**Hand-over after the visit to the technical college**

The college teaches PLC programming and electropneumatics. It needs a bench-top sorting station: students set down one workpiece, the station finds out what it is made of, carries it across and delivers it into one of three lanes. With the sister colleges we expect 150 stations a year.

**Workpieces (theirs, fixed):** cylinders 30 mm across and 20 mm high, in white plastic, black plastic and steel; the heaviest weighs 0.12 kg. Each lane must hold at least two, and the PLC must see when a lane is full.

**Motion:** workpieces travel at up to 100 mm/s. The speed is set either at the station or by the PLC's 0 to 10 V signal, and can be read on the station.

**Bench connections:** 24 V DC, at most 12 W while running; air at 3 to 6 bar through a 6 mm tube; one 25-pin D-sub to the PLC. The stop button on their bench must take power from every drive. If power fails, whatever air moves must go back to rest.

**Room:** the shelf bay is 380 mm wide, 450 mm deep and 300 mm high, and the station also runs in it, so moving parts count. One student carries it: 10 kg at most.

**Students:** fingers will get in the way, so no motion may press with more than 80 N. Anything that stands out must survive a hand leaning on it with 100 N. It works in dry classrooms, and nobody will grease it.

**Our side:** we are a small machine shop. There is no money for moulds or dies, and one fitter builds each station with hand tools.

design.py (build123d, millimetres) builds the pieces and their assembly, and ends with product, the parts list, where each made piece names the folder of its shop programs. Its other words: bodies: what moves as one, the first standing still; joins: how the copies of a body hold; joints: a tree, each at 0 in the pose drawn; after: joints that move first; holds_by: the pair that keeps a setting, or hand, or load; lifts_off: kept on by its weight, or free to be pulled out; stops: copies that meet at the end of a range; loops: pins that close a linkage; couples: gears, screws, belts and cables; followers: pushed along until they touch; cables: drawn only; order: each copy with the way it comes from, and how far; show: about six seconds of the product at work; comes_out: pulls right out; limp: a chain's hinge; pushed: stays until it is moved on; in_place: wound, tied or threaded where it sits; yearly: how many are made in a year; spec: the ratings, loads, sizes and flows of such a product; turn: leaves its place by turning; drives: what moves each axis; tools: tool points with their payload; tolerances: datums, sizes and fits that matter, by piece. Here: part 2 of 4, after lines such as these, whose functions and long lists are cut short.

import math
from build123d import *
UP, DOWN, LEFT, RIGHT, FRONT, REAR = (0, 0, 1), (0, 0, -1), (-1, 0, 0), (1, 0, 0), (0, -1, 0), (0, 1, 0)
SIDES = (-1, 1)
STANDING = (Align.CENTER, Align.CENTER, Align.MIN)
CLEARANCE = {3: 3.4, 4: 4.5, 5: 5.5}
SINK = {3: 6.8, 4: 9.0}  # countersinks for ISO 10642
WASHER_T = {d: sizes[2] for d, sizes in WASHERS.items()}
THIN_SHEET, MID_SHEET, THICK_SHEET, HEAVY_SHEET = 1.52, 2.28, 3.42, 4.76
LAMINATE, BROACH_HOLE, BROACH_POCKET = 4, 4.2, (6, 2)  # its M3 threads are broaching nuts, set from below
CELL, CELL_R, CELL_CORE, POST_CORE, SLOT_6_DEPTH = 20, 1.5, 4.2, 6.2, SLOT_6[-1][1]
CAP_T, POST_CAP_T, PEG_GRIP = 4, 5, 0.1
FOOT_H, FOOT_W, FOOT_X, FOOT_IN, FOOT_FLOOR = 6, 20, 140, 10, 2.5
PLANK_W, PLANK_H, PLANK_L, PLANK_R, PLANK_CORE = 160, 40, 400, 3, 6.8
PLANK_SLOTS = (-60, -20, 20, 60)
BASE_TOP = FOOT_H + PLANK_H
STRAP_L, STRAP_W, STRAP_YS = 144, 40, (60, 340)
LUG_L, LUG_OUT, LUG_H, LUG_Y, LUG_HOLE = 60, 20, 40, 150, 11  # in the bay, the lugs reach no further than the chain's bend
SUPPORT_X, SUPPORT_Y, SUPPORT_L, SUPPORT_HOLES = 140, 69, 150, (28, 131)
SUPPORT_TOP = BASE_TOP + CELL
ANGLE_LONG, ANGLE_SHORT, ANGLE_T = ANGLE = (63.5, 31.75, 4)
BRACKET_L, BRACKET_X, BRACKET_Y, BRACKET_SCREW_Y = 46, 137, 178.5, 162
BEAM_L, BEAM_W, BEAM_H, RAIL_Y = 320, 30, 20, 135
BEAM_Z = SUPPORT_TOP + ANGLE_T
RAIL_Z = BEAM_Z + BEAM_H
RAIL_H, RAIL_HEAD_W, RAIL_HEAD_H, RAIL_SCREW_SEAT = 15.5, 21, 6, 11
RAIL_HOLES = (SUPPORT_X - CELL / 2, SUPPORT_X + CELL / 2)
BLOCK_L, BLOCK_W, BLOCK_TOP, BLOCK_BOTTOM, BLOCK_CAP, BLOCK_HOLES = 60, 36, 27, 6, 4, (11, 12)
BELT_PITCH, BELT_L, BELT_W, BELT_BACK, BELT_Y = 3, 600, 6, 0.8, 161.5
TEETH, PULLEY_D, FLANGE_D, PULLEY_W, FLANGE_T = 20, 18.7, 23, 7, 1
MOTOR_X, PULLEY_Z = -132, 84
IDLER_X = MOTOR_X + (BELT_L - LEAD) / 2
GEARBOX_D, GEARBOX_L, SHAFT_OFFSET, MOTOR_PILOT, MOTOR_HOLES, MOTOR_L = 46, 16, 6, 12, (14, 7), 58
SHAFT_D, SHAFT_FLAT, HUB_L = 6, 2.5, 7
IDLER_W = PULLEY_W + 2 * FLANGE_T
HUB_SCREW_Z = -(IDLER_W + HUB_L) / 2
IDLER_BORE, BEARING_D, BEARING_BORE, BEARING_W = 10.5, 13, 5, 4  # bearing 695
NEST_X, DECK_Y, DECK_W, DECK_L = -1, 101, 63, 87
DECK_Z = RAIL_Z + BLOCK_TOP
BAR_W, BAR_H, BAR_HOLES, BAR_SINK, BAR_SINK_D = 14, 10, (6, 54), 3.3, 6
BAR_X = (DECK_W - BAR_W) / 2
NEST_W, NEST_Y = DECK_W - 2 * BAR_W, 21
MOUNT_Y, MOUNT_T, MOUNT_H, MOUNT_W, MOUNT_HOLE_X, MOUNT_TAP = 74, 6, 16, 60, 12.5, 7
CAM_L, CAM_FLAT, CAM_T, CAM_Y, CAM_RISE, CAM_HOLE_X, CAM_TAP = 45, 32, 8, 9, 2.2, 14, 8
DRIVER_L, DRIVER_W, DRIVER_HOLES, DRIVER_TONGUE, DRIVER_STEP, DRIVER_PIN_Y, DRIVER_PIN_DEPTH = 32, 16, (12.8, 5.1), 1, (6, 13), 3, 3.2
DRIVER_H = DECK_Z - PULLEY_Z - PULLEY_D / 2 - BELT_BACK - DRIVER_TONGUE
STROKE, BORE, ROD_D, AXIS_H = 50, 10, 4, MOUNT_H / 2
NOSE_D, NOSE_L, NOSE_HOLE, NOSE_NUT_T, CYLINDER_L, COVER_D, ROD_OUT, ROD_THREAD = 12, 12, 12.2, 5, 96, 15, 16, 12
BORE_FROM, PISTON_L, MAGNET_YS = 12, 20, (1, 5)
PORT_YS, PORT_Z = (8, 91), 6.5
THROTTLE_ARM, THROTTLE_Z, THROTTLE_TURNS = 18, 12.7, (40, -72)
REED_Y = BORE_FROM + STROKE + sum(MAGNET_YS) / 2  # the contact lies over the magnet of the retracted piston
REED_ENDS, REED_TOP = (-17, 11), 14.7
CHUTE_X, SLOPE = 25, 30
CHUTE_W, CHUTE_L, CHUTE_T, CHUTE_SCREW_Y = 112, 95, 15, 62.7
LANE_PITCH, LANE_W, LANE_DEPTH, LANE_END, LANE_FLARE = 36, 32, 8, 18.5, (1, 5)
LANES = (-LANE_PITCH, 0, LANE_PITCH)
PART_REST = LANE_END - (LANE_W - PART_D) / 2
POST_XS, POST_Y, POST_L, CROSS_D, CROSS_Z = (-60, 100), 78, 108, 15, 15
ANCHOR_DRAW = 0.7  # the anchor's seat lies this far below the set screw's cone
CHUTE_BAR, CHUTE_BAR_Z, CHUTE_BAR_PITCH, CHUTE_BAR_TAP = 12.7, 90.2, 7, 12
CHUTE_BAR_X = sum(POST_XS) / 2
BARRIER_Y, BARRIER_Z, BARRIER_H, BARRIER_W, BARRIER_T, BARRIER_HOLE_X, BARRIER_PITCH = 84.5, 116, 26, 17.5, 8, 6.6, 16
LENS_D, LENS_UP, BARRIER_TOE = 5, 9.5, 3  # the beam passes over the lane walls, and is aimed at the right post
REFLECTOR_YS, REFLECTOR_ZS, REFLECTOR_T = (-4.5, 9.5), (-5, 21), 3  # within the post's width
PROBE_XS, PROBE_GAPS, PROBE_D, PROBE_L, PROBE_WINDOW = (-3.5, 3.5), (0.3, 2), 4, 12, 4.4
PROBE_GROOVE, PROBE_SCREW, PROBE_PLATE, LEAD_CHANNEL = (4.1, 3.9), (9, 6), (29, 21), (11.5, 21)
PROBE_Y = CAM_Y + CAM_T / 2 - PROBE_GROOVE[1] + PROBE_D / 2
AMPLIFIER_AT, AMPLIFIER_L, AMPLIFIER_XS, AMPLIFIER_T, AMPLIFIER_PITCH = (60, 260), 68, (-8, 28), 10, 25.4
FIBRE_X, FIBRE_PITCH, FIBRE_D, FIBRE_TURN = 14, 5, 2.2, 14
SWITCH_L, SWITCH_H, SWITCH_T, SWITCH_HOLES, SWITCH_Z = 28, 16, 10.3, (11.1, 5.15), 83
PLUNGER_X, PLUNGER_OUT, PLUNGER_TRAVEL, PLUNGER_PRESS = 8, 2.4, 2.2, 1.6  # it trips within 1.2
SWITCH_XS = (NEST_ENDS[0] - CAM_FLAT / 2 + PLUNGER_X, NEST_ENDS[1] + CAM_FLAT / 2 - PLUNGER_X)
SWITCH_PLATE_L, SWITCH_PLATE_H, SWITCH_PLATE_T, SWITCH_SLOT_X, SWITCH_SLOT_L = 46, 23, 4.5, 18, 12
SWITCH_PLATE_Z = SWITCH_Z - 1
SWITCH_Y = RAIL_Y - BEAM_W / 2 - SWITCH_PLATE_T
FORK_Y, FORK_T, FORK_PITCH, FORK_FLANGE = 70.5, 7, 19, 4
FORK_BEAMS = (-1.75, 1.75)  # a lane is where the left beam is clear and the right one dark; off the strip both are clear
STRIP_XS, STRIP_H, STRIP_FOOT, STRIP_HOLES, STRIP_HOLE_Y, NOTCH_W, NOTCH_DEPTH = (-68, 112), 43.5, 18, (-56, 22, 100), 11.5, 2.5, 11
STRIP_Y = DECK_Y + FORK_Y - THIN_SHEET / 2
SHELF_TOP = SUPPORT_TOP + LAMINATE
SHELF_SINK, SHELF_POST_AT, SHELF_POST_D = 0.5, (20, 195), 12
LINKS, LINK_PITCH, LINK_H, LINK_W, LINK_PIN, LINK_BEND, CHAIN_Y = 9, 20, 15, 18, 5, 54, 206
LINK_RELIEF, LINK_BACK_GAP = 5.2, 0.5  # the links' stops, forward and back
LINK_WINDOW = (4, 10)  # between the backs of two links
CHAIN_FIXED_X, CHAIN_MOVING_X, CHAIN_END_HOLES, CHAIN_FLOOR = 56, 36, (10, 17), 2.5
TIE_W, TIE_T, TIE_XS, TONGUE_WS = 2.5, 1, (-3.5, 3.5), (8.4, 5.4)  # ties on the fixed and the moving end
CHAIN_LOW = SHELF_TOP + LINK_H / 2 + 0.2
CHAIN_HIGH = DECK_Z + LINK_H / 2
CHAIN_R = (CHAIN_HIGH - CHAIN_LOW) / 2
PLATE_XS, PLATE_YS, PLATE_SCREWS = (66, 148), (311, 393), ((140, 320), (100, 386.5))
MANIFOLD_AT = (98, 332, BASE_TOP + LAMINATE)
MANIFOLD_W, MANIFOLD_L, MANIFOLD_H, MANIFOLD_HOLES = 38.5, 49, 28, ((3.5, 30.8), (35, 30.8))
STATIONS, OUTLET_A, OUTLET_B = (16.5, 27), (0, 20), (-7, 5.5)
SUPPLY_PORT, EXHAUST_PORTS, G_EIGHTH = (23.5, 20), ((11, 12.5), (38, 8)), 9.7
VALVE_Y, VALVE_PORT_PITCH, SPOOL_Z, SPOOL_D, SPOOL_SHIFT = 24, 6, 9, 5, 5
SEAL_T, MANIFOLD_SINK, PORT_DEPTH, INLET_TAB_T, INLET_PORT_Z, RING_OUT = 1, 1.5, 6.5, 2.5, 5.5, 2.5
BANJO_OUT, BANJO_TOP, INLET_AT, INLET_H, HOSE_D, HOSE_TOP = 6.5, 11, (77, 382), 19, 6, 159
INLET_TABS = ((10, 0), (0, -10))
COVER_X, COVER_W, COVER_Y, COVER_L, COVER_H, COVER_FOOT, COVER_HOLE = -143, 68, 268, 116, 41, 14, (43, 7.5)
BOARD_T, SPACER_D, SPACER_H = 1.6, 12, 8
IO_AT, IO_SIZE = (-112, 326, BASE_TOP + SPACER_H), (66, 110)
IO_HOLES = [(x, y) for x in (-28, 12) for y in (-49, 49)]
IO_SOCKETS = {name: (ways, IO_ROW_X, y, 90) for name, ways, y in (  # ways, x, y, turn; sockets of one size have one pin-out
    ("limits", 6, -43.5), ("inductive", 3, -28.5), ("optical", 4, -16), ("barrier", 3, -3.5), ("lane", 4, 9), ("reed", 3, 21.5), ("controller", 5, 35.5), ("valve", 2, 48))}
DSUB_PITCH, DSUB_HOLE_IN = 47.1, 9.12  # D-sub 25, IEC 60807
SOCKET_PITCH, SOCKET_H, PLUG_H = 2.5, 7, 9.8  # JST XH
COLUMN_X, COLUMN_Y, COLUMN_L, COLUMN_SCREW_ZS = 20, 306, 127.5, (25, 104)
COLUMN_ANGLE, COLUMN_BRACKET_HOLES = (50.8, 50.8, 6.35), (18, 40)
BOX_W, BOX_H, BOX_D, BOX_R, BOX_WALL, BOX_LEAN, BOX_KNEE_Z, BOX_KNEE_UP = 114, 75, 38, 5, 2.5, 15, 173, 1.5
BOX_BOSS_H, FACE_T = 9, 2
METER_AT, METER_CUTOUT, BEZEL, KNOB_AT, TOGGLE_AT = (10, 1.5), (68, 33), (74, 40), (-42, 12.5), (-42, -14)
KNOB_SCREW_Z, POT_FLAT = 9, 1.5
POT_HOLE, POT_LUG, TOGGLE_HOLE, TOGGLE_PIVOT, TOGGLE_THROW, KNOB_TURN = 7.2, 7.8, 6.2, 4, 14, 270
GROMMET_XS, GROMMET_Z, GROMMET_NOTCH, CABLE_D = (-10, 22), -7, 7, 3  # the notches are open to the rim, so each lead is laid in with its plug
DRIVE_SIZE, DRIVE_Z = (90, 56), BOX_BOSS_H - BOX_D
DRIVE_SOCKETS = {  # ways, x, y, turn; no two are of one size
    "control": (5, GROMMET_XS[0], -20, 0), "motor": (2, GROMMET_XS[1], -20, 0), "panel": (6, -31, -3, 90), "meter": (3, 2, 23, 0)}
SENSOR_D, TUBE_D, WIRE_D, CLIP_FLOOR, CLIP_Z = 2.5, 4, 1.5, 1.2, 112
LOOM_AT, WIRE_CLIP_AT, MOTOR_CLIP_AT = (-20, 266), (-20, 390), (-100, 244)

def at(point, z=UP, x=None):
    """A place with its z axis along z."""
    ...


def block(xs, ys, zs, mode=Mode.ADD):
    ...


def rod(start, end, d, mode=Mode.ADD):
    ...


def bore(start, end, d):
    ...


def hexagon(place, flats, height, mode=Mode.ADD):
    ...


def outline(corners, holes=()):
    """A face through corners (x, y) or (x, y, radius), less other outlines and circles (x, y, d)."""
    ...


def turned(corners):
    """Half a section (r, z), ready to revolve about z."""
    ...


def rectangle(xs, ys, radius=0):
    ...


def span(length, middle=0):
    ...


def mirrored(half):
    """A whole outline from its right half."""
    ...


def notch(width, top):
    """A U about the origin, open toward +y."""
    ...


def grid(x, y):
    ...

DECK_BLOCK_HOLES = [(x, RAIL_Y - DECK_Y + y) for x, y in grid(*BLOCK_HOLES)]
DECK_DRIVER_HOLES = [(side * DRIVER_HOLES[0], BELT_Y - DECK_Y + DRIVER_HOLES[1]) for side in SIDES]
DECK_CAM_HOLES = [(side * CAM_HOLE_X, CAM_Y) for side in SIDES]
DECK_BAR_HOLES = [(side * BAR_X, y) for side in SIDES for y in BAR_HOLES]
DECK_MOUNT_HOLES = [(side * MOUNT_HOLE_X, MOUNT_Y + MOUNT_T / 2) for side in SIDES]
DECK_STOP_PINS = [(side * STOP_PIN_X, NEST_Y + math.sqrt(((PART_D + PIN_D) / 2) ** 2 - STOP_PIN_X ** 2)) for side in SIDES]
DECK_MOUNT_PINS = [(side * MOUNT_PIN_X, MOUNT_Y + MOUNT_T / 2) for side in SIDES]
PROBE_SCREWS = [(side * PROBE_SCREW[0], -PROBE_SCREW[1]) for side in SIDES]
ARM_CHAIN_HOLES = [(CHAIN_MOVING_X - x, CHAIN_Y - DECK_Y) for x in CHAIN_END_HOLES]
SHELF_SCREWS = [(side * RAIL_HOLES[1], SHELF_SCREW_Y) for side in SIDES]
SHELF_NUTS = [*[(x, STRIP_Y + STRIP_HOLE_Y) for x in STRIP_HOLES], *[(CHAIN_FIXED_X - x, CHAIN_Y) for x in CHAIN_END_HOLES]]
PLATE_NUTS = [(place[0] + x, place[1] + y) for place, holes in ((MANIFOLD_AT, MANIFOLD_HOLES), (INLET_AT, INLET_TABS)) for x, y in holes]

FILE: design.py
def make_cross_bush():
    with BuildPart() as bush:
        rod((0, -9.2, 0), (0, 8, 0), CROSS_D - 0.1)
        chamfer(bush.edges().filter_by(GeomType.CIRCLE), 0.8)
        bore((0, 0, -CROSS_D), (0, 0, CROSS_D), POST_CORE)
        bore((0, -9.2, 0), (0, 0, 0), 6)
        bore((0, -9.2, 0), (0, -8.6, 0), 9)
    return bush.part


def make_end_cap(width, height, radius, thickness, pegs, core):
    with BuildPart() as cap:
        extrude(outline(rectangle(span(width), span(height), radius)), thickness)
        fillet(cap.edges().group_by(Axis.Z)[-1], 0.8)
        for x in pegs:
            rod((x, 0, 0), (x, 0, -8), core + PEG_GRIP)  # its ribs stand 0.3 proud before they are crushed
        chamfer(cap.edges().group_by(Axis.Z)[0], 0.6)
    return cap.part


def make_foot():
    with BuildPart() as foot:
        extrude(outline(rectangle(span(FOOT_W), span(FOOT_W), 2)), FOOT_H, taper=10)
        with Locations((0, 0, FOOT_H)):
            CounterBoreHole(CLEARANCE[5] / 2, 5.2, FOOT_H - FOOT_FLOOR)
    return foot.part


# ---------------------------------------------------------------- bought: traverse

def make_guide_rail():
    head, under = RAIL_HEAD_W / 2, RAIL_H - RAIL_HEAD_H
    with BuildPart() as rail:
        extrude(Plane.YZ * outline(mirrored([(7.5, 0), (7.5, 2.5), (4, 5), (4, under, 1), (head, under, 0.6), (head, RAIL_H, 0.6), (6, RAIL_H), (5, RAIL_H - 0.4)])), BEAM_L / 2, both=True)
        with Locations(*[(side * x, 0, RAIL_H) for side in SIDES for x in RAIL_HOLES]):
            CounterBoreHole(CLEARANCE[4] / 2, 4, RAIL_H - RAIL_SCREW_SEAT)
    return rail.part


def block_section(inset=0):
    head, under = RAIL_HEAD_W / 2 + 0.05, RAIL_H - RAIL_HEAD_H - 0.05
    return Plane.YZ * outline(mirrored([(head, RAIL_H + 0.05), (head, under), (6, under), (6, BLOCK_BOTTOM), (BLOCK_W / 2 - inset, BLOCK_BOTTOM), (BLOCK_W / 2 - inset, BLOCK_TOP - inset)]))


def make_guide_carriage():
    with BuildPart() as carriage:
        extrude(block_section(), BLOCK_L / 2 - BLOCK_CAP, both=True)
        for x, y in grid(*BLOCK_HOLES):
            bore((x, y, BLOCK_TOP), (x, y, BLOCK_TOP - 8), 4)
    return carriage.part


def make_carriage_end():
    with BuildPart() as end:
        extrude(block_section(0.3), BLOCK_CAP / 2, both=True)
    return end.part


def make_gearmotor():
    """The shaft leaves the face at the origin, below the gearhead's middle."""
    with BuildPart() as motor:
        rod((0, SHAFT_OFFSET, 0), (0, SHAFT_OFFSET, -GEARBOX_L), GEARBOX_D)
        fillet(motor.edges().filter_by(GeomType.CIRCLE), 1)
        rod((0, SHAFT_OFFSET, -GEARBOX_L), (0, SHAFT_OFFSET, -28), 31)
        rod((0, 0, 0), (0, 0, 3), MOTOR_PILOT - 0.1)
        bore((0, 0, 3), (0, 0, -12), SHAFT_D + 0.04)
        bore((0, 0, -4), (0, 0, -8.1), 20.4)  # room of the output wheel
        for side in SIDES:
            bore((side * MOTOR_HOLES[0], MOTOR_HOLES[1], 0), (side * MOTOR_HOLES[0], MOTOR_HOLES[1], -6), 3)
        for x, y, d in ((-16, 16.5, 2.5), (16, 16.5, 2.5), (-5, 20, 5), (5, 20, 5)):
            bore((x, y, 0), (x, y, -2), d)
        for x in (-5, 5):  # the gearhead's own screws
            rod((x, 20, -2), (x, 20, -0.4), 3.8)
            hexagon(Pos(x, 20, -0.4), 1.5, -1, Mode.SUBTRACT)
    return motor.part


def make_motor_housing():
    with BuildPart() as housing:
        rod((0, SHAFT_OFFSET, -28), (0, SHAFT_OFFSET, -MOTOR_L), 35)
        fillet(housing.edges().filter_by(GeomType.CIRCLE), 1.5)
    return housing.part


SHAFT_L = BRACKET_Y - BELT_Y + IDLER_W / 2


def make_motor_shaft():
    with BuildPart() as shaft:
        rod((0, 0, -11.5), (0, 0, SHAFT_L), SHAFT_D)
        chamfer(shaft.edges().group_by(Axis.Z)[-1], 0.4)
        rod((0, 0, -4.05), (0, 0, -8.05), 20)
        block(span(SHAFT_D), (SHAFT_FLAT, SHAFT_D), (5, SHAFT_L), Mode.SUBTRACT)
    return shaft.part


def make_drive_pulley():
    with BuildPart() as pulley:
        with BuildSketch():
            Circle(PULLEY_D / 2)
            with PolarLocations(PULLEY_D / 2, TEETH):
                Polygon((0.1, 1.25), (-1, 0.8), (-1, -0.8), (0.1, -1.25), align=None, mode=Mode.SUBTRACT)
        extrude(amount=PULLEY_W / 2, both=True)
        for side in SIDES:
            rod((0, 0, side * PULLEY_W / 2), (0, 0, side * IDLER_W / 2), FLANGE_D)
        rod((0, 0, -IDLER_W / 2), (0, 0, -IDLER_W / 2 - HUB_L), 14)
        Hole(SHAFT_D / 2 + 0.01)
        bore((0, 0, HUB_SCREW_Z), (0, 8, HUB_SCREW_Z), 3)
    return pulley.part


def make_toothed_belt():  # only the belt's back is drawn
    with BuildPart() as belt:
        with BuildSketch():
            SlotCenterToCenter(IDLER_X - MOTOR_X, PULLEY_D + 2 * BELT_BACK)
            SlotCenterToCenter(IDLER_X - MOTOR_X, PULLEY_D, mode=Mode.SUBTRACT)
        extrude(amount=BELT_W / 2, both=True)
    return belt.part


def make_limit_switch():
    """x points to the rail's end, y across the switch, z up."""
    top = SWITCH_H / 2
    with BuildPart() as switch:
        extrude(Plane.XZ * outline(rectangle(span(SWITCH_L), span(SWITCH_H), 2), [(side * SWITCH_HOLES[0], -side * SWITCH_HOLES[1], 3.2) for side in SIDES]), SWITCH_T / 2, both=True)
        block(span(3.1, PLUNGER_X), span(4.1), (top - 2, top), Mode.SUBTRACT)
        block(span(5.2, PLUNGER_X), span(6.2), (top - 3 - PLUNGER_TRAVEL, top - 2), Mode.SUBTRACT)
    return switch.part


def make_switch_plunger():
    with BuildPart() as plunger:
        extrude(Plane.XZ * outline(mirrored([(1.5, -2), (1.5, PLUNGER_OUT, 1.4)])), 2, both=True)
        block(span(5), span(6), (-3, -2))
    return plunger.part


def make_fork_sensor():
    """Slot-type light barrier with two beams; its back lies on x = 0."""
    with BuildPart() as fork:
        extrude(Plane.YZ * outline(rectangle(span(25.4), span(7), 2), [(y, 0, 3.2) for y in span(FORK_PITCH)]), FORK_FLANGE)
        block((0, FORK_T), span(13), (-21, 10))
        block((0, FORK_T), span(5), (-21, -10), Mode.SUBTRACT)
        for x in FORK_BEAMS:
            block(span(0.8, FORK_T / 2 + x), span(5.6), (-19, -17), Mode.SUBTRACT)
    return fork.part


def chain_cheeks(start, end, fork, pin):
    """Two side plates from start to end, with the eyes at x = 0 and the pins one pitch on."""
    r, half = LINK_H / 2, LINK_W / 2
    for side in SIDES:
        block((start, end), (side * 6.4, side * half), (-r, r))
        if fork:
            bore((0, side * 6.2, 0), (0, side * 7.8, 0), LINK_H + 0.4)
            block((-r, LINK_RELIEF), (side * 6.2, side * 7.8), (-r, r), Mode.SUBTRACT)
            block((0, LINK_RELIEF), (side * 7.8, side * half), (-r, r))
            rod((0, side * 7.8, 0), (0, side * half, 0), LINK_H)
            bore((0, side * 7.8, 0), (0, side * half, 0), LINK_PIN + 0.15)
        if pin:
            bore((LINK_PITCH, side * 7.6, 0), (LINK_PITCH, side * half, 0), LINK_H + 0.4)
            block((LINK_PITCH - LINK_RELIEF, LINK_PITCH), (side * 6.4, side * 7.6), (-r, r))
            rod((LINK_PITCH, side * 6.4, 0), (LINK_PITCH, side * 7.6, 0), LINK_H)
            rod((LINK_PITCH, side * 7.6, 0), (LINK_PITCH, side * half, 0), LINK_PIN)


def make_chain_link():
    """+z is the inside of the bend."""
    r = LINK_H / 2
    with BuildPart() as link:
        chain_cheeks(LINK_RELIEF, LINK_PITCH - LINK_RELIEF, True, True)
        block(span(LINK_PITCH - LINK_BACK_GAP, LINK_PITCH / 2), span(12.4), (-r, 1.3 - r))
        for x in (0, LINK_PITCH):
            block(span(LINK_WINDOW[0], x), span(LINK_WINDOW[1]), (-r, 1.3 - r), Mode.SUBTRACT)
        block((LINK_RELIEF, LINK_PITCH - LINK_RELIEF), span(12.8), (-r, 1.3 - r))
        block((6, LINK_PITCH - 6), span(12.8), (r - 1.3, r))
    return link.part


TONGUE_T = 1.3
LEAD_PITCH = SENSOR_D + 0.1
TIE_WINDOWS = [(TONGUE_WS[0], TONGUE_T + TUBE_D + 2 * LEAD_PITCH + 0.3), (TONGUE_WS[1], TONGUE_T + 2 * LEAD_PITCH + 0.1)]


def tie_tongue(k, zs):
    """A barbed tongue on an end bracket's floor, for the cable tie."""
    edge = TIE_XS[k] - TIE_W / 2
    block((edge, edge + 4), span(TONGUE_WS[k]), zs)
    block((edge - 1.2, edge), span(TONGUE_WS[k] + 2 * TIE_T), zs)


def make_cable_tie(width, height):
    """Drawn tight round a tongue and its leads, which run along x; z = 0 is the tongue's back."""
    with BuildPart() as tie:
        extrude(Plane.YZ * outline(rectangle(span(width + 2 * TIE_T), (-TIE_T, height + TIE_T), TIE_T), [rectangle(span(width), (0, height))]), TIE_W / 2, both=True)
        block(span(TIE_W + 1), (width / 2 + TIE_T, width / 2 + 3.4), (TONGUE_T + 0.2, height))
    return tie.part


def make_chain_fixed_end():
    r = LINK_H / 2 + 0.2
    with BuildPart() as end:
        chain_cheeks(-1, LINK_PITCH - LINK_RELIEF, False, True)
        block((-1, LINK_PITCH - 6), span(12.8), (-r, CHAIN_FLOOR - r))
        tie_tongue(0, (CHAIN_FLOOR - r - TONGUE_T, CHAIN_FLOOR - r))
        with Locations(*[(LINK_PITCH - x, 0, CHAIN_FLOOR - r) for x in CHAIN_END_HOLES]):
            CounterSinkHole(CLEARANCE[3] / 2, SINK[3] / 2, counter_sink_angle=90)
    return end.part


def make_chain_moving_end():
    r = LINK_H / 2
    with BuildPart() as end:
        chain_cheeks(LINK_RELIEF, LINK_PITCH + 1, True, False)
        block((6, LINK_PITCH + 1), span(12.8), (r - CHAIN_FLOOR, r))
        tie_tongue(1, (r - CHAIN_FLOOR, r - CHAIN_FLOOR + TONGUE_T))
        with Locations(*[at((x, 0, r - CHAIN_FLOOR), DOWN) for x in CHAIN_END_HOLES]):
            CounterSinkHole(CLEARANCE[3] / 2, SINK[3] / 2, counter_sink_angle=90)
    return end.part


def chain_pins(shift):
    """The chain's pins (x, z), with the carriage moved by shift."""
    def solve(grows, low, high):
        for _ in range(30):
            low, high = ((low + high) / 2, high) if grows((low + high) / 2) < 0 else (low, (low + high) / 2)
        return low

    def laid(bend_x):
        def track(s):
            turn = min(max(s / CHAIN_R, 0), math.pi)
            return bend_x + CHAIN_R * math.sin(turn) - abs(s - turn * CHAIN_R), CHAIN_LOW + CHAIN_R * (1 - math.cos(turn))
        marks = [CHAIN_FIXED_X - bend_x]
        for _ in range(LINKS):
            marks.append(solve(lambda s: math.dist(track(s), track(marks[-1])) - LINK_PITCH, marks[-1], marks[-1] + 2 * LINK_PITCH))
        return [track(s) for s in marks]

    return laid(solve(lambda bend_x: laid(bend_x)[-1][0] - (NEST_X + CHAIN_MOVING_X + shift), CHAIN_FIXED_X, 200))


def chain_bends(shift):
    """The angle at each pin."""
    pins = chain_pins(shift)
    heads = [0] + [math.degrees(math.atan2(abs(b[1] - a[1]), b[0] - a[0])) for a, b in zip(pins, pins[1:])]
    return [b - a for a, b in zip(heads, heads[1:])]


# ---------------------------------------------------------------- bought: pneumatics

BORE_TO = BORE_FROM + STROKE + PISTON_L
PISTON_Y = BORE_TO - PISTON_L


def make_cylinder():
    """The mounting face is y = 0 and the rod leaves toward -y."""
    with BuildPart() as cylinder:
        rod((0, -NOSE_L, 0), (0, CYLINDER_L + NOSE_L, 0), NOSE_D)
        for start, end in ((0, 16), (CYLINDER_L - 14, CYLINDER_L)):
            rod((0, start, 0), (0, end, 0), COVER_D)
        chamfer(cylinder.edges().filter_by(GeomType.CIRCLE).filter_by(lambda e: e.radius > 7 or not 0 <= e.center().Y <= CYLINDER_L), 0.5)
        bore((0, -NOSE_L, 0), (0, BORE_FROM, 0), ROD_D + 0.04)
        bore((0, BORE_FROM, 0), (0, BORE_TO, 0), BORE)
        for y, room in zip(PORT_YS, (BORE_FROM + 0.5, BORE_TO - 0.5)):
            block(span(COVER_D), span(10, y), (PORT_Z, COVER_D), Mode.SUBTRACT)
            bore((0, y, PORT_Z), (0, y, 2.5), 5)
            bore((0, y, 3.2), (0, room, 3.8), 1.3)
    return cylinder.part


def make_piston_rod():
    """Rod and piston: buffer, magnet, two seal lands, buffer."""
    with BuildPart() as piston:
        rod((0, -ROD_OUT - ROD_THREAD, 0), (0, PISTON_Y, 0), ROD_D)
        rod((0, PISTON_Y, 0), (0, BORE_TO, 0), 5.5)
        rod((0, PISTON_Y + MAGNET_YS[0], 0), (0, PISTON_Y + MAGNET_YS[1], 0), BORE - 0.6)
        rod((0, PISTON_Y + MAGNET_YS[1], 0), (0, BORE_TO - 1, 0), BORE - 1.4)
        for y in (PISTON_Y + 8, BORE_TO - 4):
            rod((0, y - 1.5, 0), (0, y + 1.5, 0), BORE - 0.02)
    return piston.part


def make_throttle():
    """Stem of an M5 meter-out throttle, with its knurled needle knob."""
    with BuildPart() as stem:
        rod((0, 0, -3), (0, 0, 18), 5)
        hexagon(Pos(), 8, 9.5)
        rod((0, 0, 16), (0, 0, 17), 7)
        rod((0, 0, 17), (0, 0, 22), 8.5)
        chamfer(stem.edges().group_by(Axis.Z)[-1], 0.6)
        with Locations((0, 0, 17)):
            with PolarLocations(4.4, 16):
                Box(0.7, 0.7, 5, rotation=(0, 0, 45), align=STANDING, mode=Mode.SUBTRACT)
        bore((0, 0, -3), (0, 0, THROTTLE_Z + 1), 2)
        bore((0, 0, THROTTLE_Z), (3, 0, THROTTLE_Z), 1.8)
    return stem.part


def make_throttle_elbow():
    with BuildPart() as elbow:
        rod((0, 0, 9.5), (0, 0, 16), 9)
        rod((0, 0, THROTTLE_Z), (6, 0, THROTTLE_Z), 6)
        rod((6, 0, THROTTLE_Z), (15, 0, THROTTLE_Z), 8.5)
        rod((15, 0, THROTTLE_Z), (THROTTLE_ARM - 1.2, 0, THROTTLE_Z), 6)
        rod((THROTTLE_ARM - 1.2, 0, THROTTLE_Z), (THROTTLE_ARM, 0, THROTTLE_Z), 8)
        Hole(2.5)
        bore((0, 0, THROTTLE_Z), (THROTTLE_ARM, 0, THROTTLE_Z), 2)
        bore((7, 0, THROTTLE_Z), (THROTTLE_ARM, 0, THROTTLE_Z), 4.1)
    return elbow.part


def make_reed_switch():
    """The contact lies at the origin, under the band; the lead leaves at the front."""
    with BuildPart() as reed:
        block(span(8), REED_ENDS, (NOSE_D / 2, REED_TOP))
        chamfer(reed.edges().filter_by(Axis.Y).group_by(Axis.Z)[-1], 1)
    return reed.part


def make_switch_band():
    with BuildPart() as band:
        rod((0, -3, 0), (0, 3, 0), NOSE_D + 1)
        block(span(9), span(6), (0, 12))
        bore((0, -3, 0), (0, 3, 0), NOSE_D)
        block(span(8), span(6), (0, 12), Mode.SUBTRACT)
    return band.part


VALVE_PORTS = [(2.5 if k % 2 == 0 else -2.5, k * VALVE_PORT_PITCH) for k in range(-2, 3)]  # exhaust, A, supply, B, exhaust


def make_manifold():
    """Origin at the lower left front corner."""
    galleries = (EXHAUST_PORTS[0], SUPPLY_PORT, EXHAUST_PORTS[1])
    with BuildPart() as manifold:
        block((0, MANIFOLD_W), (0, MANIFOLD_L), (0, MANIFOLD_H))
        chamfer(manifold.edges().filter_by(Axis.X), 0.8)
        for y, z in galleries:
            bore((8, y, z), (MANIFOLD_W, y, z), 5)
            bore((MANIFOLD_W - PORT_DEPTH, y, z), (MANIFOLD_W, y, z), G_EIGHTH)
        for y, z in EXHAUST_PORTS:
            bore((0, y, z), (8, y, z), 5)
            bore((0, y, z), (PORT_DEPTH, y, z), G_EIGHTH)
        for x in STATIONS:
            levels = (galleries[0][1], OUTLET_A[1], galleries[1][1], OUTLET_B[1], galleries[2][1])
            for (dx, dy), z in zip(VALVE_PORTS, levels):
                bore((x + dx, VALVE_Y + dy, MANIFOLD_H), (x + dx, VALVE_Y + dy, z - 1.5), 2.5)
            for (dx, dy), (out, z) in zip(VALVE_PORTS[1::2], (OUTLET_A, OUTLET_B)):
                bore((x + out, 0, z), (x + out, 7, z), 7)
                bore((x + out, 6, z), (x + dx, VALVE_Y + dy, z), 2.4)
        with Locations(*[(*p, MANIFOLD_H) for p in MANIFOLD_HOLES]):
            CounterBoreHole(1.6, 2.9, MANIFOLD_SINK)
    return manifold.part


def make_outlet_ring():
    with BuildPart() as ring:
        revolve(turned([(1.25, -7), (3.5, -7), (3.5, 0), (2.8, 0), (2.8, 1.2), (3.9, 1.2), (3.9, RING_OUT), (2.05, RING_OUT), (2.05, -6), (1.25, -6)]), Axis.Z)
    return ring.part


def make_valve():
    """5/2 valve, 10 wide; the origin lies on its underside, beside its supply port."""
    with BuildPart() as valve:
        block(span(10), (-23, 23), (0, 21))
        chamfer(valve.edges().filter_by(Axis.Y).group_by(Axis.Z)[-1], 0.6)
        block(span(8), (9, 23), (21, 29))
        bore((0, -16 - SPOOL_SHIFT, SPOOL_Z), (0, 21, SPOOL_Z), SPOOL_D)
        for x, y in VALVE_PORTS:
            bore((x, y, 0), (x, y, SPOOL_Z - 1), 2.5)
            bore((0, y - 1.3, SPOOL_Z), (0, y + 1.3, SPOOL_Z), 7)
        for x, z in ((-3, 3), (3, 17.5)):
            bore((x, -23, z), (x, -22, z), 2.2)
        for y in (-17, 9):  # seams to the end cap and the pilot block
            extrude(Plane.XZ.offset(-y) * outline(rectangle(span(11), (-1, 22)), [rectangle(span(9.4), (-0.5, 20.2))]), 0.3, mode=Mode.SUBTRACT)
    return valve.part


def make_solenoid():
    with BuildPart() as coil:
        block(span(10), (23, 35), (2, 31.5))
        fillet(coil.edges().filter_by(Axis.Y).group_by(Axis.Z)[-1], 1.5)
        block(span(11.2), (31, 34), (17, 25))  # the coil's clips
    return coil.part


def make_spool():
    with BuildPart() as spool:
        rod((0, -16, 0), (0, 21, 0), 2.5)
        for start, end in ((-16, -14), (-4.5, -2.5), (7.5, 9.5), (19, 21)):
            rod((0, start, 0), (0, end, 0), SPOOL_D - 0.02)
    return spool.part


def make_blanking_plate():
    with BuildPart() as plate:
        block(span(10), (-20, 15), (0, 6))
        chamfer(plate.edges().group_by(Axis.Z)[-1], 0.5)
        extrude(Plane.XY.offset(1.2) * outline(rectangle(span(11), (-21, 16)), [rectangle(span(9.2), (-19.6, 14.6))]), 0.5, mode=Mode.SUBTRACT)  # seam to its gasket
    return plate.part


def make_port_plug():
    with BuildPart() as plug:
        revolve(turned([(0, -5), (G_EIGHTH / 2, -5), (G_EIGHTH / 2, 0), (6.8, 0), (6.8, 2), (6.2, 2.6), (0, 2.6)]), Axis.Z)
        hexagon(Pos(0, 0, 2.6), 5, -4, Mode.SUBTRACT)
    return plug.part


def make_silencer():
    with BuildPart() as silencer:
        revolve(turned([(2, -5), (G_EIGHTH / 2, -5), (G_EIGHTH / 2, 0), (5.5, 0), (5, 14.5, 1), (0, 14.5), (0, 12), (2, 12)]), Axis.Z)
    return silencer.part


def make_banjo():
    """G1/8 banjo for 6 mm tube; z along its screw, the tube comes down along y."""
    with BuildPart() as banjo:
        revolve(turned([(0, -5), (G_EIGHTH / 2, -5), (G_EIGHTH / 2, SEAL_T), (6.8, SEAL_T), (6.8, 11.5), (6.2, 12), (0, 12)]), Axis.Z)
        rod((0, 0, BANJO_OUT), (0, BANJO_TOP, BANJO_OUT), 10)
        hexagon(Pos(0, 0, 12), 5, -2, Mode.SUBTRACT)
        bore((0, 0, -5), (0, 0, 9), 4.5)
        bore((0, 0, BANJO_OUT), (0, BANJO_TOP, BANJO_OUT), 4)
        bore((0, 4, BANJO_OUT), (0, BANJO_TOP, BANJO_OUT), HOSE_D)
    return banjo.part


def make_air_inlet():
    """Push-in elbow for 6 mm tube, with two mounting tabs; the supply comes from the rear."""
    with BuildPart() as inlet:
        rod((0, 0, 0), (0, 0, INLET_H - 3.5), 10)
        bore((0, 0, INLET_H - 7), (0, 0, INLET_H), 8.4)
        rod((0, 0, INLET_PORT_Z), (0, 16, INLET_PORT_Z), 9.6)
        with BuildSketch():
            for tab in INLET_TABS:
                SlotArc(Edge.make_line((0, 0), tab), 8)
        extrude(amount=INLET_TAB_T)
        for tab in INLET_TABS:
            bore((*tab, 0), (*tab, INLET_TAB_T), CLEARANCE[3])
        bore((0, 0, 3), (0, 0, INLET_H), 4.4)
        bore((0, 0, 9), (0, 0, INLET_H), HOSE_D)
        bore((0, 0, INLET_PORT_Z), (0, 16, INLET_PORT_Z), 4)
        bore((0, 7, INLET_PORT_Z), (0, 16, INLET_PORT_Z), HOSE_D)
    return inlet.part


def make_release_ring():
    with BuildPart() as ring:
        revolve(turned([(HOSE_D / 2, -7), (4.22, -7), (4.22, -3), (6.5, -3, 0.8), (6.5, 0, 0.8), (HOSE_D / 2, 0)]), Axis.Z)
    return ring.part


def make_supply_hose():
    """Starts in the inlet's socket."""
    x, y, z = MANIFOLD_AT
    end = Vector(x + MANIFOLD_W + BANJO_OUT - INLET_AT[0], y + SUPPLY_PORT[0] - INLET_AT[1], SUPPLY_PORT[1] + 4)
    rise, fall = Vector(0, 0, INLET_H), end + Vector(0, 0, BANJO_TOP - 4)
    loop = [Vector(end.X * share, end.Y * share, height) for share, height in ((-0.03, 56), (0.14, 92), (0.54, HOSE_TOP - z), (0.9, 95), (1.02, 66))]
    with BuildPart() as hose:
        with BuildLine() as path:
            Line((0, 0, 9), rise)
            Spline(rise, *loop, fall, tangents=(UP, DOWN))
            Line(fall, end)
        with BuildSketch(Plane.XY.offset(9)):
            Circle(HOSE_D / 2)
            Circle(2, mode=Mode.SUBTRACT)
        sweep(path=path.line)
    return hose.part


# ---------------------------------------------------------------- bought: sensors and controls

def make_light_barrier():
    """Retroreflective sensor; it looks along +x, and sends and receives through one lens."""
    with BuildPart() as sensor:
        block((0.3, BARRIER_W - 0.6), (0, BARRIER_T), span(BARRIER_H))
        chamfer(sensor.edges().filter_by(Axis.Y), 0.8)
        for z in span(BARRIER_PITCH):
            bore((BARRIER_HOLE_X, 0, z), (BARRIER_HOLE_X, BARRIER_T, z), 3)
    return sensor.part


def make_barrier_face():
    with BuildPart() as face:
        block((BARRIER_W - 0.6, BARRIER_W), (0.6, BARRIER_T - 0.6), span(BARRIER_H - 1))
        bore((0, BARRIER_T / 2, LENS_UP), (BARRIER_W, BARRIER_T / 2, LENS_UP), LENS_D)
    return face.part


def make_barrier_lens():
    with BuildPart() as lens:
        rod((BARRIER_W - 0.6, BARRIER_T / 2, LENS_UP), (BARRIER_W, BARRIER_T / 2, LENS_UP), LENS_D)
    return lens.part


def make_reflector():
    with BuildPart() as reflector:
        extrude(outline(rectangle(REFLECTOR_YS, [-z for z in REFLECTOR_ZS], 2), [(0, 0, CLEARANCE[3])]), REFLECTOR_T)
    return reflector.part


def make_barrel_sensor(window):
    """Its face is z = 0 and looks up; the lead leaves below."""
    with BuildPart() as sensor:
        rod((0, 0, 0), (0, 0, -PROBE_L), PROBE_D)
        chamfer(sensor.edges().filter_by(GeomType.CIRCLE), 0.2)
        bore((0, 0, 0), (0, 0, -0.1), window)
    return sensor.part


def make_fibre_amplifier():
    """It lies on its side, with the origin between its screw holes; the fibres go in from +y, the lead leaves toward -y, and display and keys face +x."""
    (foot, top), end, middle = AMPLIFIER_XS, AMPLIFIER_L / 2, AMPLIFIER_T / 2
    with BuildPart() as amplifier:
        extrude(outline(rectangle(AMPLIFIER_XS, span(AMPLIFIER_L), 2), [(0, y, 3.2) for y in span(AMPLIFIER_PITCH)]), AMPLIFIER_T)
        block((foot, foot + 3), span(35), (0, AMPLIFIER_T), Mode.SUBTRACT)  # its seat for a top-hat rail, EN 60715
        block((top - 0.5, top), span(28, 12), span(6, middle), Mode.SUBTRACT)
        for y in span(10, -16):
            rod((top, y, middle), (top + 1, y, middle), 5)
        for x in span(FIBRE_PITCH, FIBRE_X):
            bore((x, end, middle), (x, end - 13, middle), FIBRE_D)
    return amplifier.part


def make_panel_meter():
    """z = 0 is the panel's front; two clips catch behind it."""
    with BuildPart() as meter:
        extrude(outline(rectangle(span(BEZEL[0]), span(BEZEL[1]), 2.5)), 3)
        chamfer(meter.edges().group_by(Axis.Z)[-1], 0.8)
        extrude(outline(rectangle(span(METER_CUTOUT[0] - 0.4), span(METER_CUTOUT[1] - 0.4), 2)), -16)
        block(span(62), span(30), (1, 3), Mode.SUBTRACT)
        for side in SIDES:
            edge = METER_CUTOUT[0] / 2
            extrude(Plane.XZ * outline([(side * (edge - 0.5), -FACE_T), (side * (edge + 0.5), -FACE_T), (side * (edge - 0.5), -8)]), 4, both=True)
    return meter.part


def make_meter_window():
    with BuildPart() as window:
        block(span(62), span(30), (1, 2))
    return window.part


def make_potentiometer():
    """16 mm potentiometer with an M7 x 0.75 bush; z = 0 is the panel's back."""
    with BuildPart() as pot:
        rod((0, 0, 0), (0, 0, -9), 16.5)
        rod((0, 0, 0), (0, 0, 6.5), 7)
        block(span(2), (6.5, POT_LUG + 0.6), (-2, 0))
        rod((0, POT_LUG, -2), (0, POT_LUG, 1.6), 2.2)
        block((7, 11), span(12), (-3.5, -2))
        bore((0, 0, -2), (0, 0, 6.5), 6.04)
        bore((0, 0, -2), (0, 0, -7), 13)
        extrude(Plane.XY.offset(-7) * outline([(3.6, 1), (7.5, 1), (5.5, 5.5), (1, 7.5), (1, 3.6)]).rotate(Axis.Z, -135), 2.3)
    return pot.part


def make_pot_shaft():
    with BuildPart() as shaft:
        rod((0, 0, -6.95), (0, 0, 15), 6)
        rod((0, 0, -2.05), (0, 0, -4.5), 12)
        extrude(Plane.XY.offset(-6.9) * outline(rectangle((0, 6), span(2))).rotate(Axis.Z, -135), 2.4)
        block(span(6), (POT_FLAT, 3), (8, 15), Mode.SUBTRACT)
    return shaft.part


def make_knob():
    with BuildPart() as knob:
        revolve(turned([(6.5, 0), (10, 0), (10, 3), (9, 4), (8.5, 15, 1), (0, 15), (0, 12.8), (3.01, 12.8), (3.01, 4.5), (6.5, 4.5)]), Axis.Z)
        with PolarLocations(9.3, 12, start_angle=15):
            with Locations((0, 0, 4)):
                Cylinder(1, 12, align=STANDING, mode=Mode.SUBTRACT)
        bore((0, 0, KNOB_SCREW_Z), (0, 10, KNOB_SCREW_Z), 3)
        extrude(Plane.XY.offset(15) * outline(rectangle((3, 9), span(1))).rotate(Axis.Z, -135), -0.4, mode=Mode.SUBTRACT)
    return knob.part


def make_toggle_switch():
    """Miniature changeover switch with an M6 x 0.75 bush; z = 0 is the panel's back."""
    sin, cos = math.sin(math.radians(TOGGLE_THROW)), math.cos(math.radians(TOGGLE_THROW))
    with BuildPart() as switch:
        block(span(8), span(13), (-10, 0))
        rod((0, 0, 0), (0, 0, 7), 6)
        bore((0, 0, 0), (0, 0, 7), 4.2)
        block(span(4.2), span(2 * (8 * sin + 1 * cos)), (-7, 0), Mode.SUBTRACT)
        bore((-2.8, 0, TOGGLE_PIVOT), (2.8, 0, TOGGLE_PIVOT), 1.05)
    return switch.part


def make_toggle_lever():
    with BuildPart() as lever:
        revolve(turned([(0, -8), (1, -8), (1, 4), (1.7, 4.5), (2.1, 14, 1.5), (0, 14)]), Axis.Z)
        Sphere(2.05)
        rod((-2.6, 0, 0), (2.6, 0, 0), 1)
    return lever.part


def make_grommet():
    """It is slit, goes round its lead, and slides into the box's notch; the faceplate shuts it in."""
    with BuildPart() as grommet:
        extrude(notch(GROMMET_NOTCH, -GROMMET_Z), -BOX_WALL)
        for z in (0, -BOX_WALL - 1.2):
            extrude(Plane.XY.offset(z) * notch(GROMMET_NOTCH + 2, -GROMMET_Z), 1.2)
        Hole(CABLE_D / 2 + 0.1)
        block(span(0.2), (0, -GROMMET_Z), span(4 * BOX_WALL), Mode.SUBTRACT)
    return grommet.part


SADDLE_LEADS = (-5.25, -5.25 - LEAD_PITCH)


def make_saddle_clip():
    """It holds two leads against the deck's edge; its screw lies along z, and y points up."""
    top, bottom, out = SADDLE_LEADS[0] + 1.35, SADDLE_LEADS[1] - 1.35, SENSOR_D + 0.2
    section = outline([(4, 0), (4, CLIP_FLOOR), (top + 1, CLIP_FLOOR), (top + 1, out + 1, 0.8), (bottom - 1, out + 1, 0.8), (bottom - 1, 0), (bottom, 0), (bottom, out), (top, out), (top, 0)])
    with BuildPart() as clip:
        extrude(Plane.YZ * section, 3.5, both=True)
        Hole(CLEARANCE[3] / 2)
    return clip.part


def make_cable_clip(slot, count, d, across=False):
    """Twist-in tie mount with its tie, drawn tight round a row of leads; the slot runs along y."""
    (neck, *_), (_, lip) = slot[:2]
    width, top = count * (d + 0.1) + 0.1, CLIP_FLOOR + d + 0.2
    with BuildPart() as clip:
        extrude(Plane.XZ * outline(mirrored([(neck + 1, -lip - 1.5), (neck + 1, -lip), (neck + 0.04, -lip), (neck + 0.04, 0)])), 2, both=True)
        block(span(2 * neck + 5), span(4), (0, CLIP_FLOOR))
        extrude((Plane.YZ if across else Plane.XZ) * outline(rectangle(span(width + 2 * TIE_T), (0, top + TIE_T), TIE_T), [rectangle(span(width), (CLIP_FLOOR, top), 1)]), TIE_W / 2, both=True)
    return clip.part


def make_socket(ways):
    length = (ways + 1) * SOCKET_PITCH - 0.1
    with BuildPart() as socket:
        block(span(length), (-3.4, 2.35), (0, SOCKET_H))
        block(span(length - 1.6), (-2.6, 1.55), (2, SOCKET_H), Mode.SUBTRACT)
        for x in span((ways - 1) * SOCKET_PITCH):
            block(span(1.2, x), (1.55, 2.35), (3, SOCKET_H), Mode.SUBTRACT)
    return socket.part


def make_plug(ways):
    length = (ways + 1) * SOCKET_PITCH - 1.66  # 0.04 tight in its socket
    with BuildPart() as plug:
        block(span(length), (-2.6, 1.55), (2, PLUG_H))
        block(span(length + 1.6), (-2.6, 1.55), (PLUG_H - 1, PLUG_H))
        for x in span((ways - 1) * SOCKET_PITCH):
            block(span(1, x), (1.55, 2.3), (3.2, PLUG_H - 1))
    return plug.part

def make_dsub():
    """25-pin D-sub, angled; the flange is y = 0, the plug comes from -y."""
    with BuildPart() as dsub:
        block(span(53), (0, 12.3), (0, 12.5))
        extrude(Plane.XZ * outline(mirrored([(18.4, 1.9, 2), (19.9, 10.6, 2)]), [mirrored([(18, 2.4, 1.6), (19.3, 10.1, 1.6)])]), 6)
        for row, z in ((13, 7.67), (12, 4.83)):
            for k in range(row):
                x = (k - (row - 1) / 2) * 2.77
                rod((x, 0, z), (x, -5, z), 1)
        for x in span(DSUB_PITCH):
            hexagon(at((x, 0, 6.25), FRONT), 4.8, 5)
            bore((x, 0, 6.25), (x, -5, 6.25), 2.8)
            rod((x, DSUB_HOLE_IN, 0), (x, DSUB_HOLE_IN, -3), 3.1)  # board locks, which take the force of plugging
    return dsub.part


# ---------------------------------------------------------------- places

PLANK_Z = FOOT_H + PLANK_H / 2
FEET = [(side * FOOT_X, y) for side in SIDES for y in (FOOT_IN, PLANK_L - FOOT_IN)]
STRAP_SCREWS = [(x, y) for y in STRAP_YS for x in PLANK_SLOTS]
SUPPORT_SCREWS = [(side * SUPPORT_X, SUPPORT_Y + y) for side in SIDES for y in SUPPORT_HOLES]
RAIL_SCREWS = [(side * x, RAIL_Y) for side in SIDES for x in RAIL_HOLES]
BRACKET_SCREWS = [(side * RAIL_HOLES[1], BRACKET_SCREW_Y) for side in SIDES]
COLUMN_SCREWS = [(COLUMN_X, COLUMN_Y + CELL / 2 + y) for y in COLUMN_BRACKET_HOLES]
COVER_SCREWS = [(COVER_X + COVER_HOLE[0], COVER_Y + y) for y in (-COVER_HOLE[1], COVER_L + COVER_HOLE[1])]
IO_SCREWS = [(IO_AT[0] + x, IO_AT[1] + y) for x, y in IO_HOLES]
COLUMN_REAR = [[at((x, COLUMN_Y + CELL / 2, BASE_TOP + z), REAR) for x in span(CELL, COLUMN_X)] for z in COLUMN_SCREW_ZS]

MOTOR = at((MOTOR_X, BRACKET_Y, PULLEY_Z), FRONT)
PULLEY = at((MOTOR_X, BELT_Y, PULLEY_Z), FRONT)
AXLE = at((IDLER_X, BRACKET_Y - ANGLE_T, PULLEY_Z), FRONT)
IDLER = at((IDLER_X, BELT_Y, PULLEY_Z), FRONT)
BEARINGS = [IDLER * Pos(0, 0, z) for z in (-IDLER_W / 2, IDLER_W / 2 - BEARING_W)]
SWITCHES = [Pos(x, SWITCH_Y - SWITCH_T / 2, SWITCH_Z) * Rot(0, 0, turn) for x, turn in zip(SWITCH_XS, (180, 0))]
SWITCH_SCREWS = [at((x + side * SWITCH_SLOT_X, RAIL_Y - BEAM_W / 2, BEAM_Z + BEAM_H / 2), FRONT, UP) for x in SWITCH_XS for side in SIDES]

CARRIAGE = Pos(NEST_X, DECK_Y, DECK_Z)
DECK = CARRIAGE * Pos(0, 0, THICK_SHEET)
CYLINDER = DECK * Pos(0, MOUNT_Y + MOUNT_T, AXIS_H)
THROTTLES = [CYLINDER * Pos(0, y, PORT_Z) * Rot(0, 0, turn) for y, turn in zip(PORT_YS, THROTTLE_TURNS)]
REED = CYLINDER * Pos(0, REED_Y, 0)
FORK = DECK * Pos(DECK_W / 2, FORK_Y, BAR_H / 2)
SADDLES = [DECK * at((-DECK_W / 2, y, BAR_H / 2), LEFT, FRONT) for y in span(FORK_PITCH, FORK_Y)]
CAM = CARRIAGE * at((0, CAM_Y - CAM_T / 2, 0), REAR, LEFT)
PROBE_CLAMP = CAM * Pos(0, 0, CAM_T - PROBE_GROOVE[1] + PROBE_D)
PROBES = [DECK * Pos(x, PROBE_Y, -gap) for x, gap in zip(PROBE_XS, PROBE_GAPS)]
DRIVER = Pos(NEST_X, BELT_Y, DECK_Z - DRIVER_H)
AMPLIFIER = Pos(*AMPLIFIER_AT, BASE_TOP)
AMPLIFIER_SCREWS = [AMPLIFIER * Pos(0, y) for y in span(AMPLIFIER_PITCH)]

CHAIN_BENDS = chain_bends(0)
CHAIN_LINKS = [Pos(x, CHAIN_Y, z) * Rot(0, -sum(CHAIN_BENDS[:k + 1]), 0) for k, (x, z) in enumerate(chain_pins(0)[:LINKS])]
FIXED_END = Pos(CHAIN_FIXED_X - LINK_PITCH, CHAIN_Y, CHAIN_LOW)
MOVING_END = Pos(NEST_X + CHAIN_MOVING_X, CHAIN_Y, CHAIN_HIGH) * Rot(0, 180, 0)
TIES = [Pos(CHAIN_FIXED_X - LINK_PITCH + TIE_XS[0], CHAIN_Y, SHELF_TOP + CHAIN_FLOOR - TONGUE_T),
        CARRIAGE * Pos(CHAIN_MOVING_X - TIE_XS[1], CHAIN_Y - DECK_Y, CHAIN_FLOOR - TONGUE_T)]

POSTS = [Pos(x, POST_Y, BASE_TOP) for x in POST_XS]
CHUTE_SEAT = Pos(CHUTE_BAR_X, POST_Y, CHUTE_BAR_Z) * Rot(SLOPE, 0, 0)
CHUTE = CHUTE_SEAT * Pos(CHUTE_X - CHUTE_BAR_X, -CHUTE_SCREW_Y, CHUTE_T + CHUTE_BAR / 2)
SORTED = [CHUTE * Pos(x, PART_REST, -LANE_DEPTH) for x in LANES]
BARRIER = Pos(POST_XS[0] + CELL / 2, BARRIER_Y, BARRIER_Z) * Rot(0, 0, -BARRIER_TOE)
BARRIER_SEAT = at((POST_XS[0] + CELL / 2, POST_Y, BARRIER_Z), RIGHT)
REFLECTOR = at((POST_XS[1] - CELL / 2, POST_Y, BARRIER_Z), LEFT)

MANIFOLD = Pos(MANIFOLD_AT)
VALVE = MANIFOLD * Pos(STATIONS[0], VALVE_Y, MANIFOLD_H)
OUTLETS = [MANIFOLD * at((x + out, 0, z), FRONT) for x in STATIONS for out, z in (OUTLET_A, OUTLET_B)]
BANJO = MANIFOLD * at((MANIFOLD_W, *SUPPLY_PORT), RIGHT)
INLET = Pos(*INLET_AT, MANIFOLD_AT[2])

IO = Pos(IO_AT)
KNEE = Pos(COLUMN_X, COLUMN_Y + CELL / 2, BOX_KNEE_Z)
BOX = KNEE * Rot(90 - BOX_LEAN, 0, 0) * Pos(0, BOX_H / 2 - BOX_KNEE_UP, BOX_D)
DRIVE = BOX * Pos(0, 0, DRIVE_Z)
POT, TOGGLE, METER = BOX * Pos(KNOB_AT), BOX * Pos(TOGGLE_AT), BOX * Pos(*METER_AT, FACE_T)
LEVER = TOGGLE * Pos(0, 0, TOGGLE_PIVOT) * Rot(-TOGGLE_THROW, 0, 0)
KNOB = POT * Pos(0, 0, FACE_T + 0.5)
GROMMETS = [BOX * at((x, -BOX_H / 2, GROMMET_Z), FRONT) for x in GROMMET_XS]
POST_CLIP = at((COLUMN_X - CELL / 2, COLUMN_Y - CELL / 2, CLIP_Z), FRONT)
LOOM_CLIP, WIRE_CLIP, MOTOR_CLIP = (Pos(*p, BASE_TOP) for p in (LOOM_AT, WIRE_CLIP_AT, MOTOR_CLIP_AT))
SOCKETS = {name: (ways, board * Pos(x, y, BOARD_T) * Rot(0, 0, turn)) for board, sockets in ((IO, IO_SOCKETS), (DRIVE, DRIVE_SOCKETS)) for name, (ways, x, y, turn) in sockets.items()}
WAYS = (2, 3, 4, 5, 6)
WASHED = {  # the seats of the screws that have a washer, by size
    3: {"Strip screw": [Pos(x, STRIP_Y + STRIP_HOLE_Y, SHELF_TOP + THIN_SHEET) for x in STRIP_HOLES],
        "Switch plate screw": [place * Pos(0, 0, SWITCH_PLATE_T) for place in SWITCH_SCREWS],
        "Amplifier screw": [place * Pos(0, 0, AMPLIFIER_T) for place in AMPLIFIER_SCREWS]},
    4: {"Bracket screw": [Pos(*p, BEAM_Z) for p in BRACKET_SCREWS],
        "Axle screw": [AXLE * at((0, 0, -ANGLE_T), DOWN)],
        "Post bracket screw": [place * Pos(0, 0, COLUMN_ANGLE[2]) for place in COLUMN_REAR[0]]}}

PLACES = {
    "Base plank": [at((x, 0, PLANK_Z), REAR) for x in span(PLANK_W)],
    "Base cap": [at((x + dx, y, PLANK_Z), out) for y, out in ((0, FRONT), (PLANK_L, REAR)) for x in span(PLANK_W) for dx in span(PLANK_W / 2)],
    "Plank strap": [at((0, y, FOOT_H), DOWN) for y in STRAP_YS],
    "Strap screw": [at((*p, FOOT_H - THIN_SHEET), DOWN) for p in STRAP_SCREWS],
    "Foot": [at((*p, FOOT_H), DOWN) for p in FEET],
    "Foot screw": [at((*p, FOOT_H - FOOT_FLOOR), DOWN) for p in FEET],
    "Base lug": [Pos(side * PLANK_W, LUG_Y, 0) * Rot(0, 0, -90 * side) for side in SIDES],
    "Lug screw": [at((side * (PLANK_W + THIN_SHEET), LUG_Y, PLANK_Z), (side, 0, 0)) for side in SIDES],
    "Base nut M5": [*[at((*p, FOOT_H), DOWN) for p in FEET + STRAP_SCREWS], *[Pos(*p, BASE_TOP) for p in (*SUPPORT_SCREWS, *COLUMN_SCREWS, SHELF_POST_AT)],
                    *[at((side * PLANK_W, LUG_Y, PLANK_Z), (side, 0, 0), UP) for side in SIDES]],
    "Base nut M4": [Pos(*p, BASE_TOP) for p in (*PLATE_SCREWS, *COVER_SCREWS, *IO_SCREWS)],
    "Base nut M3": AMPLIFIER_SCREWS,
    "Support": [at((side * SUPPORT_X, SUPPORT_Y, BASE_TOP + CELL / 2), REAR) for side in SIDES],
    "Support screw": [Pos(*p, SUPPORT_TOP) for p in SUPPORT_SCREWS],
    "Support nut": [Pos(*p, SUPPORT_TOP) for p in RAIL_SCREWS + BRACKET_SCREWS + SHELF_SCREWS],
    "Support cap": [at((side * SUPPORT_X, y, BASE_TOP + CELL / 2), out) for y, out in ((SUPPORT_Y, FRONT), (SUPPORT_Y + SUPPORT_L, REAR)) for side in SIDES],
    **{f"Washer M{d}": [seat for seats in screws.values() for seat in seats] for d, screws in WASHED.items()},
    **{name: [seat * Pos(0, 0, WASHER_T[d]) for seat in seats] for d, screws in WASHED.items() for name, seats in screws.items()},
    "Broaching nut": [*[Pos(*p, SUPPORT_TOP) for p in SHELF_NUTS], *[Pos(*p, BASE_TOP + BROACH_POCKET[1]) for p in PLATE_NUTS]],
    "Rail screw": [Pos(*p, RAIL_Z + RAIL_SCREW_SEAT) for p in RAIL_SCREWS],
    "Shelf screw": [Pos(*p, SHELF_TOP - SHELF_SINK) for p in SHELF_SCREWS],
    "Motor screw": [MOTOR * Pos(side * MOTOR_HOLES[0], MOTOR_HOLES[1], ANGLE_T) for side in SIDES],
    "Bearing inner ring": BEARINGS,
    "Bearing outer ring": BEARINGS,
    "Beam nut": SWITCH_SCREWS,
    "Switch plate": [Pos(x, SWITCH_Y + SWITCH_PLATE_T / 2, SWITCH_PLATE_Z) * Rot(0, 0, turn) * Rot(90, 0, 0) for x, turn in zip(SWITCH_XS, (180, 0))],
    "Limit switch": SWITCHES,
    "Switch plunger": [place * Pos(PLUNGER_X, 0, SWITCH_H / 2) for place in SWITCHES],
    "Switch screw": [at((x + end * side * SWITCH_HOLES[0], SWITCH_Y - SWITCH_T, SWITCH_Z - side * SWITCH_HOLES[1]), FRONT) for x, end in zip(SWITCH_XS, SIDES) for side in SIDES],
    "Carriage end": [Pos(NEST_X + x, RAIL_Y, RAIL_Z) for x in span(BLOCK_L - BLOCK_CAP)],
    "Deck screw": [DECK * Pos(p) for p in DECK_BLOCK_HOLES],
    "Cam screw": [DECK * Pos(p) for p in DECK_CAM_HOLES],
    "Clamp screw": [DECK * Pos(p) for p in DECK_DRIVER_HOLES],
    "Driver screw": [DRIVER * Pos(side * DRIVER_HOLES[0], -DRIVER_HOLES[1], DRIVER_STEP[1]) for side in SIDES],
    "Stop pin": [CARRIAGE * Pos(p) for p in DECK_STOP_PINS],
    "Mount pin": [CARRIAGE * Pos(p) for p in DECK_MOUNT_PINS],
    "Cross dowel": [DECK * Pos(side * BAR_X, y, BAR_H / 2) for side in SIDES for y in span(FORK_PITCH, FORK_Y)],
    "Saddle clip": SADDLES,
    "Saddle screw": [place * Pos(0, 0, CLIP_FLOOR) for place in SADDLES],
    "Guide bar": [DECK * Pos(side * BAR_X, 0) for side in SIDES],
    "Bar screw": [DECK * Pos(*p, BAR_H - BAR_SINK) for p in DECK_BAR_HOLES],
    "Mount screw": [CARRIAGE * at((*p, -THICK_SHEET), DOWN) for p in DECK_MOUNT_HOLES],
    "Throttle": THROTTLES,
    "Throttle elbow": THROTTLES,
    "Fork screw": [FORK * at((FORK_FLANGE, y, 0), RIGHT) for y in span(FORK_PITCH)],
    "Chain link": CHAIN_LINKS,
    "Chain screw": [Pos(CHAIN_FIXED_X - x, CHAIN_Y, SHELF_TOP + CHAIN_FLOOR) for x in CHAIN_END_HOLES],
    "Arm screw": [CARRIAGE * Pos(*p, CHAIN_FLOOR) for p in ARM_CHAIN_HOLES],
    "Front post": POSTS,
    "Post anchor": POSTS,
    "Cross bush": [post * Pos(0, 0, CROSS_Z) for post in POSTS],
    "Anchor screw": [post * at((0, -9 - ANCHOR_DRAW, CROSS_Z), FRONT) for post in POSTS],
    "Post cap": [post * Pos(0, 0, POST_L) for post in POSTS],
    "Post nut": [BARRIER_SEAT, REFLECTOR],
    "Chute bar screw": [at((x + out[0] * (CELL / 2 - SLOT_6_DEPTH), POST_Y, z), out) for x, out in zip(POST_XS, (LEFT, RIGHT)) for z in span(CHUTE_BAR_PITCH, CHUTE_BAR_Z)],
    "Chute screw": [CHUTE * Pos(side * LANE_PITCH, CHUTE_SCREW_Y, -LANE_DEPTH) for side in SIDES],
    "Barrier screw": [BARRIER * at((BARRIER_HOLE_X, -THIN_SHEET, z), FRONT) for z in span(BARRIER_PITCH)],
    "Sensor screw": [PROBE_CLAMP * Pos(*p, MID_SHEET) for p in PROBE_SCREWS],
    "White workpiece": [SORTED[0], DECK * Pos(0, NEST_Y)],
    "Valve plate screw": [Pos(*p, MANIFOLD_AT[2]) for p in PLATE_SCREWS],
    "Manifold screw": [MANIFOLD * Pos(*p, MANIFOLD_H - MANIFOLD_SINK) for p in MANIFOLD_HOLES],
    "Inlet screw": [INLET * Pos(*p, INLET_TAB_T) for p in INLET_TABS],
    "Outlet ring": OUTLETS,
    "Port plug": [MANIFOLD * at((MANIFOLD_W, *p), RIGHT) for p in EXHAUST_PORTS],
    "Silencer": [MANIFOLD * at((0, *p), LEFT) for p in EXHAUST_PORTS],
    "Board spacer": [at((*p, IO_AT[2]), DOWN) for p in IO_SCREWS],
    "Board screw": [Pos(*p, IO_AT[2] + BOARD_T) for p in IO_SCREWS],
    "Cover screw": [Pos(*p, BASE_TOP + THIN_SHEET) for p in COVER_SCREWS],
    "Controller post nut": COLUMN_REAR[0] + COLUMN_REAR[1],
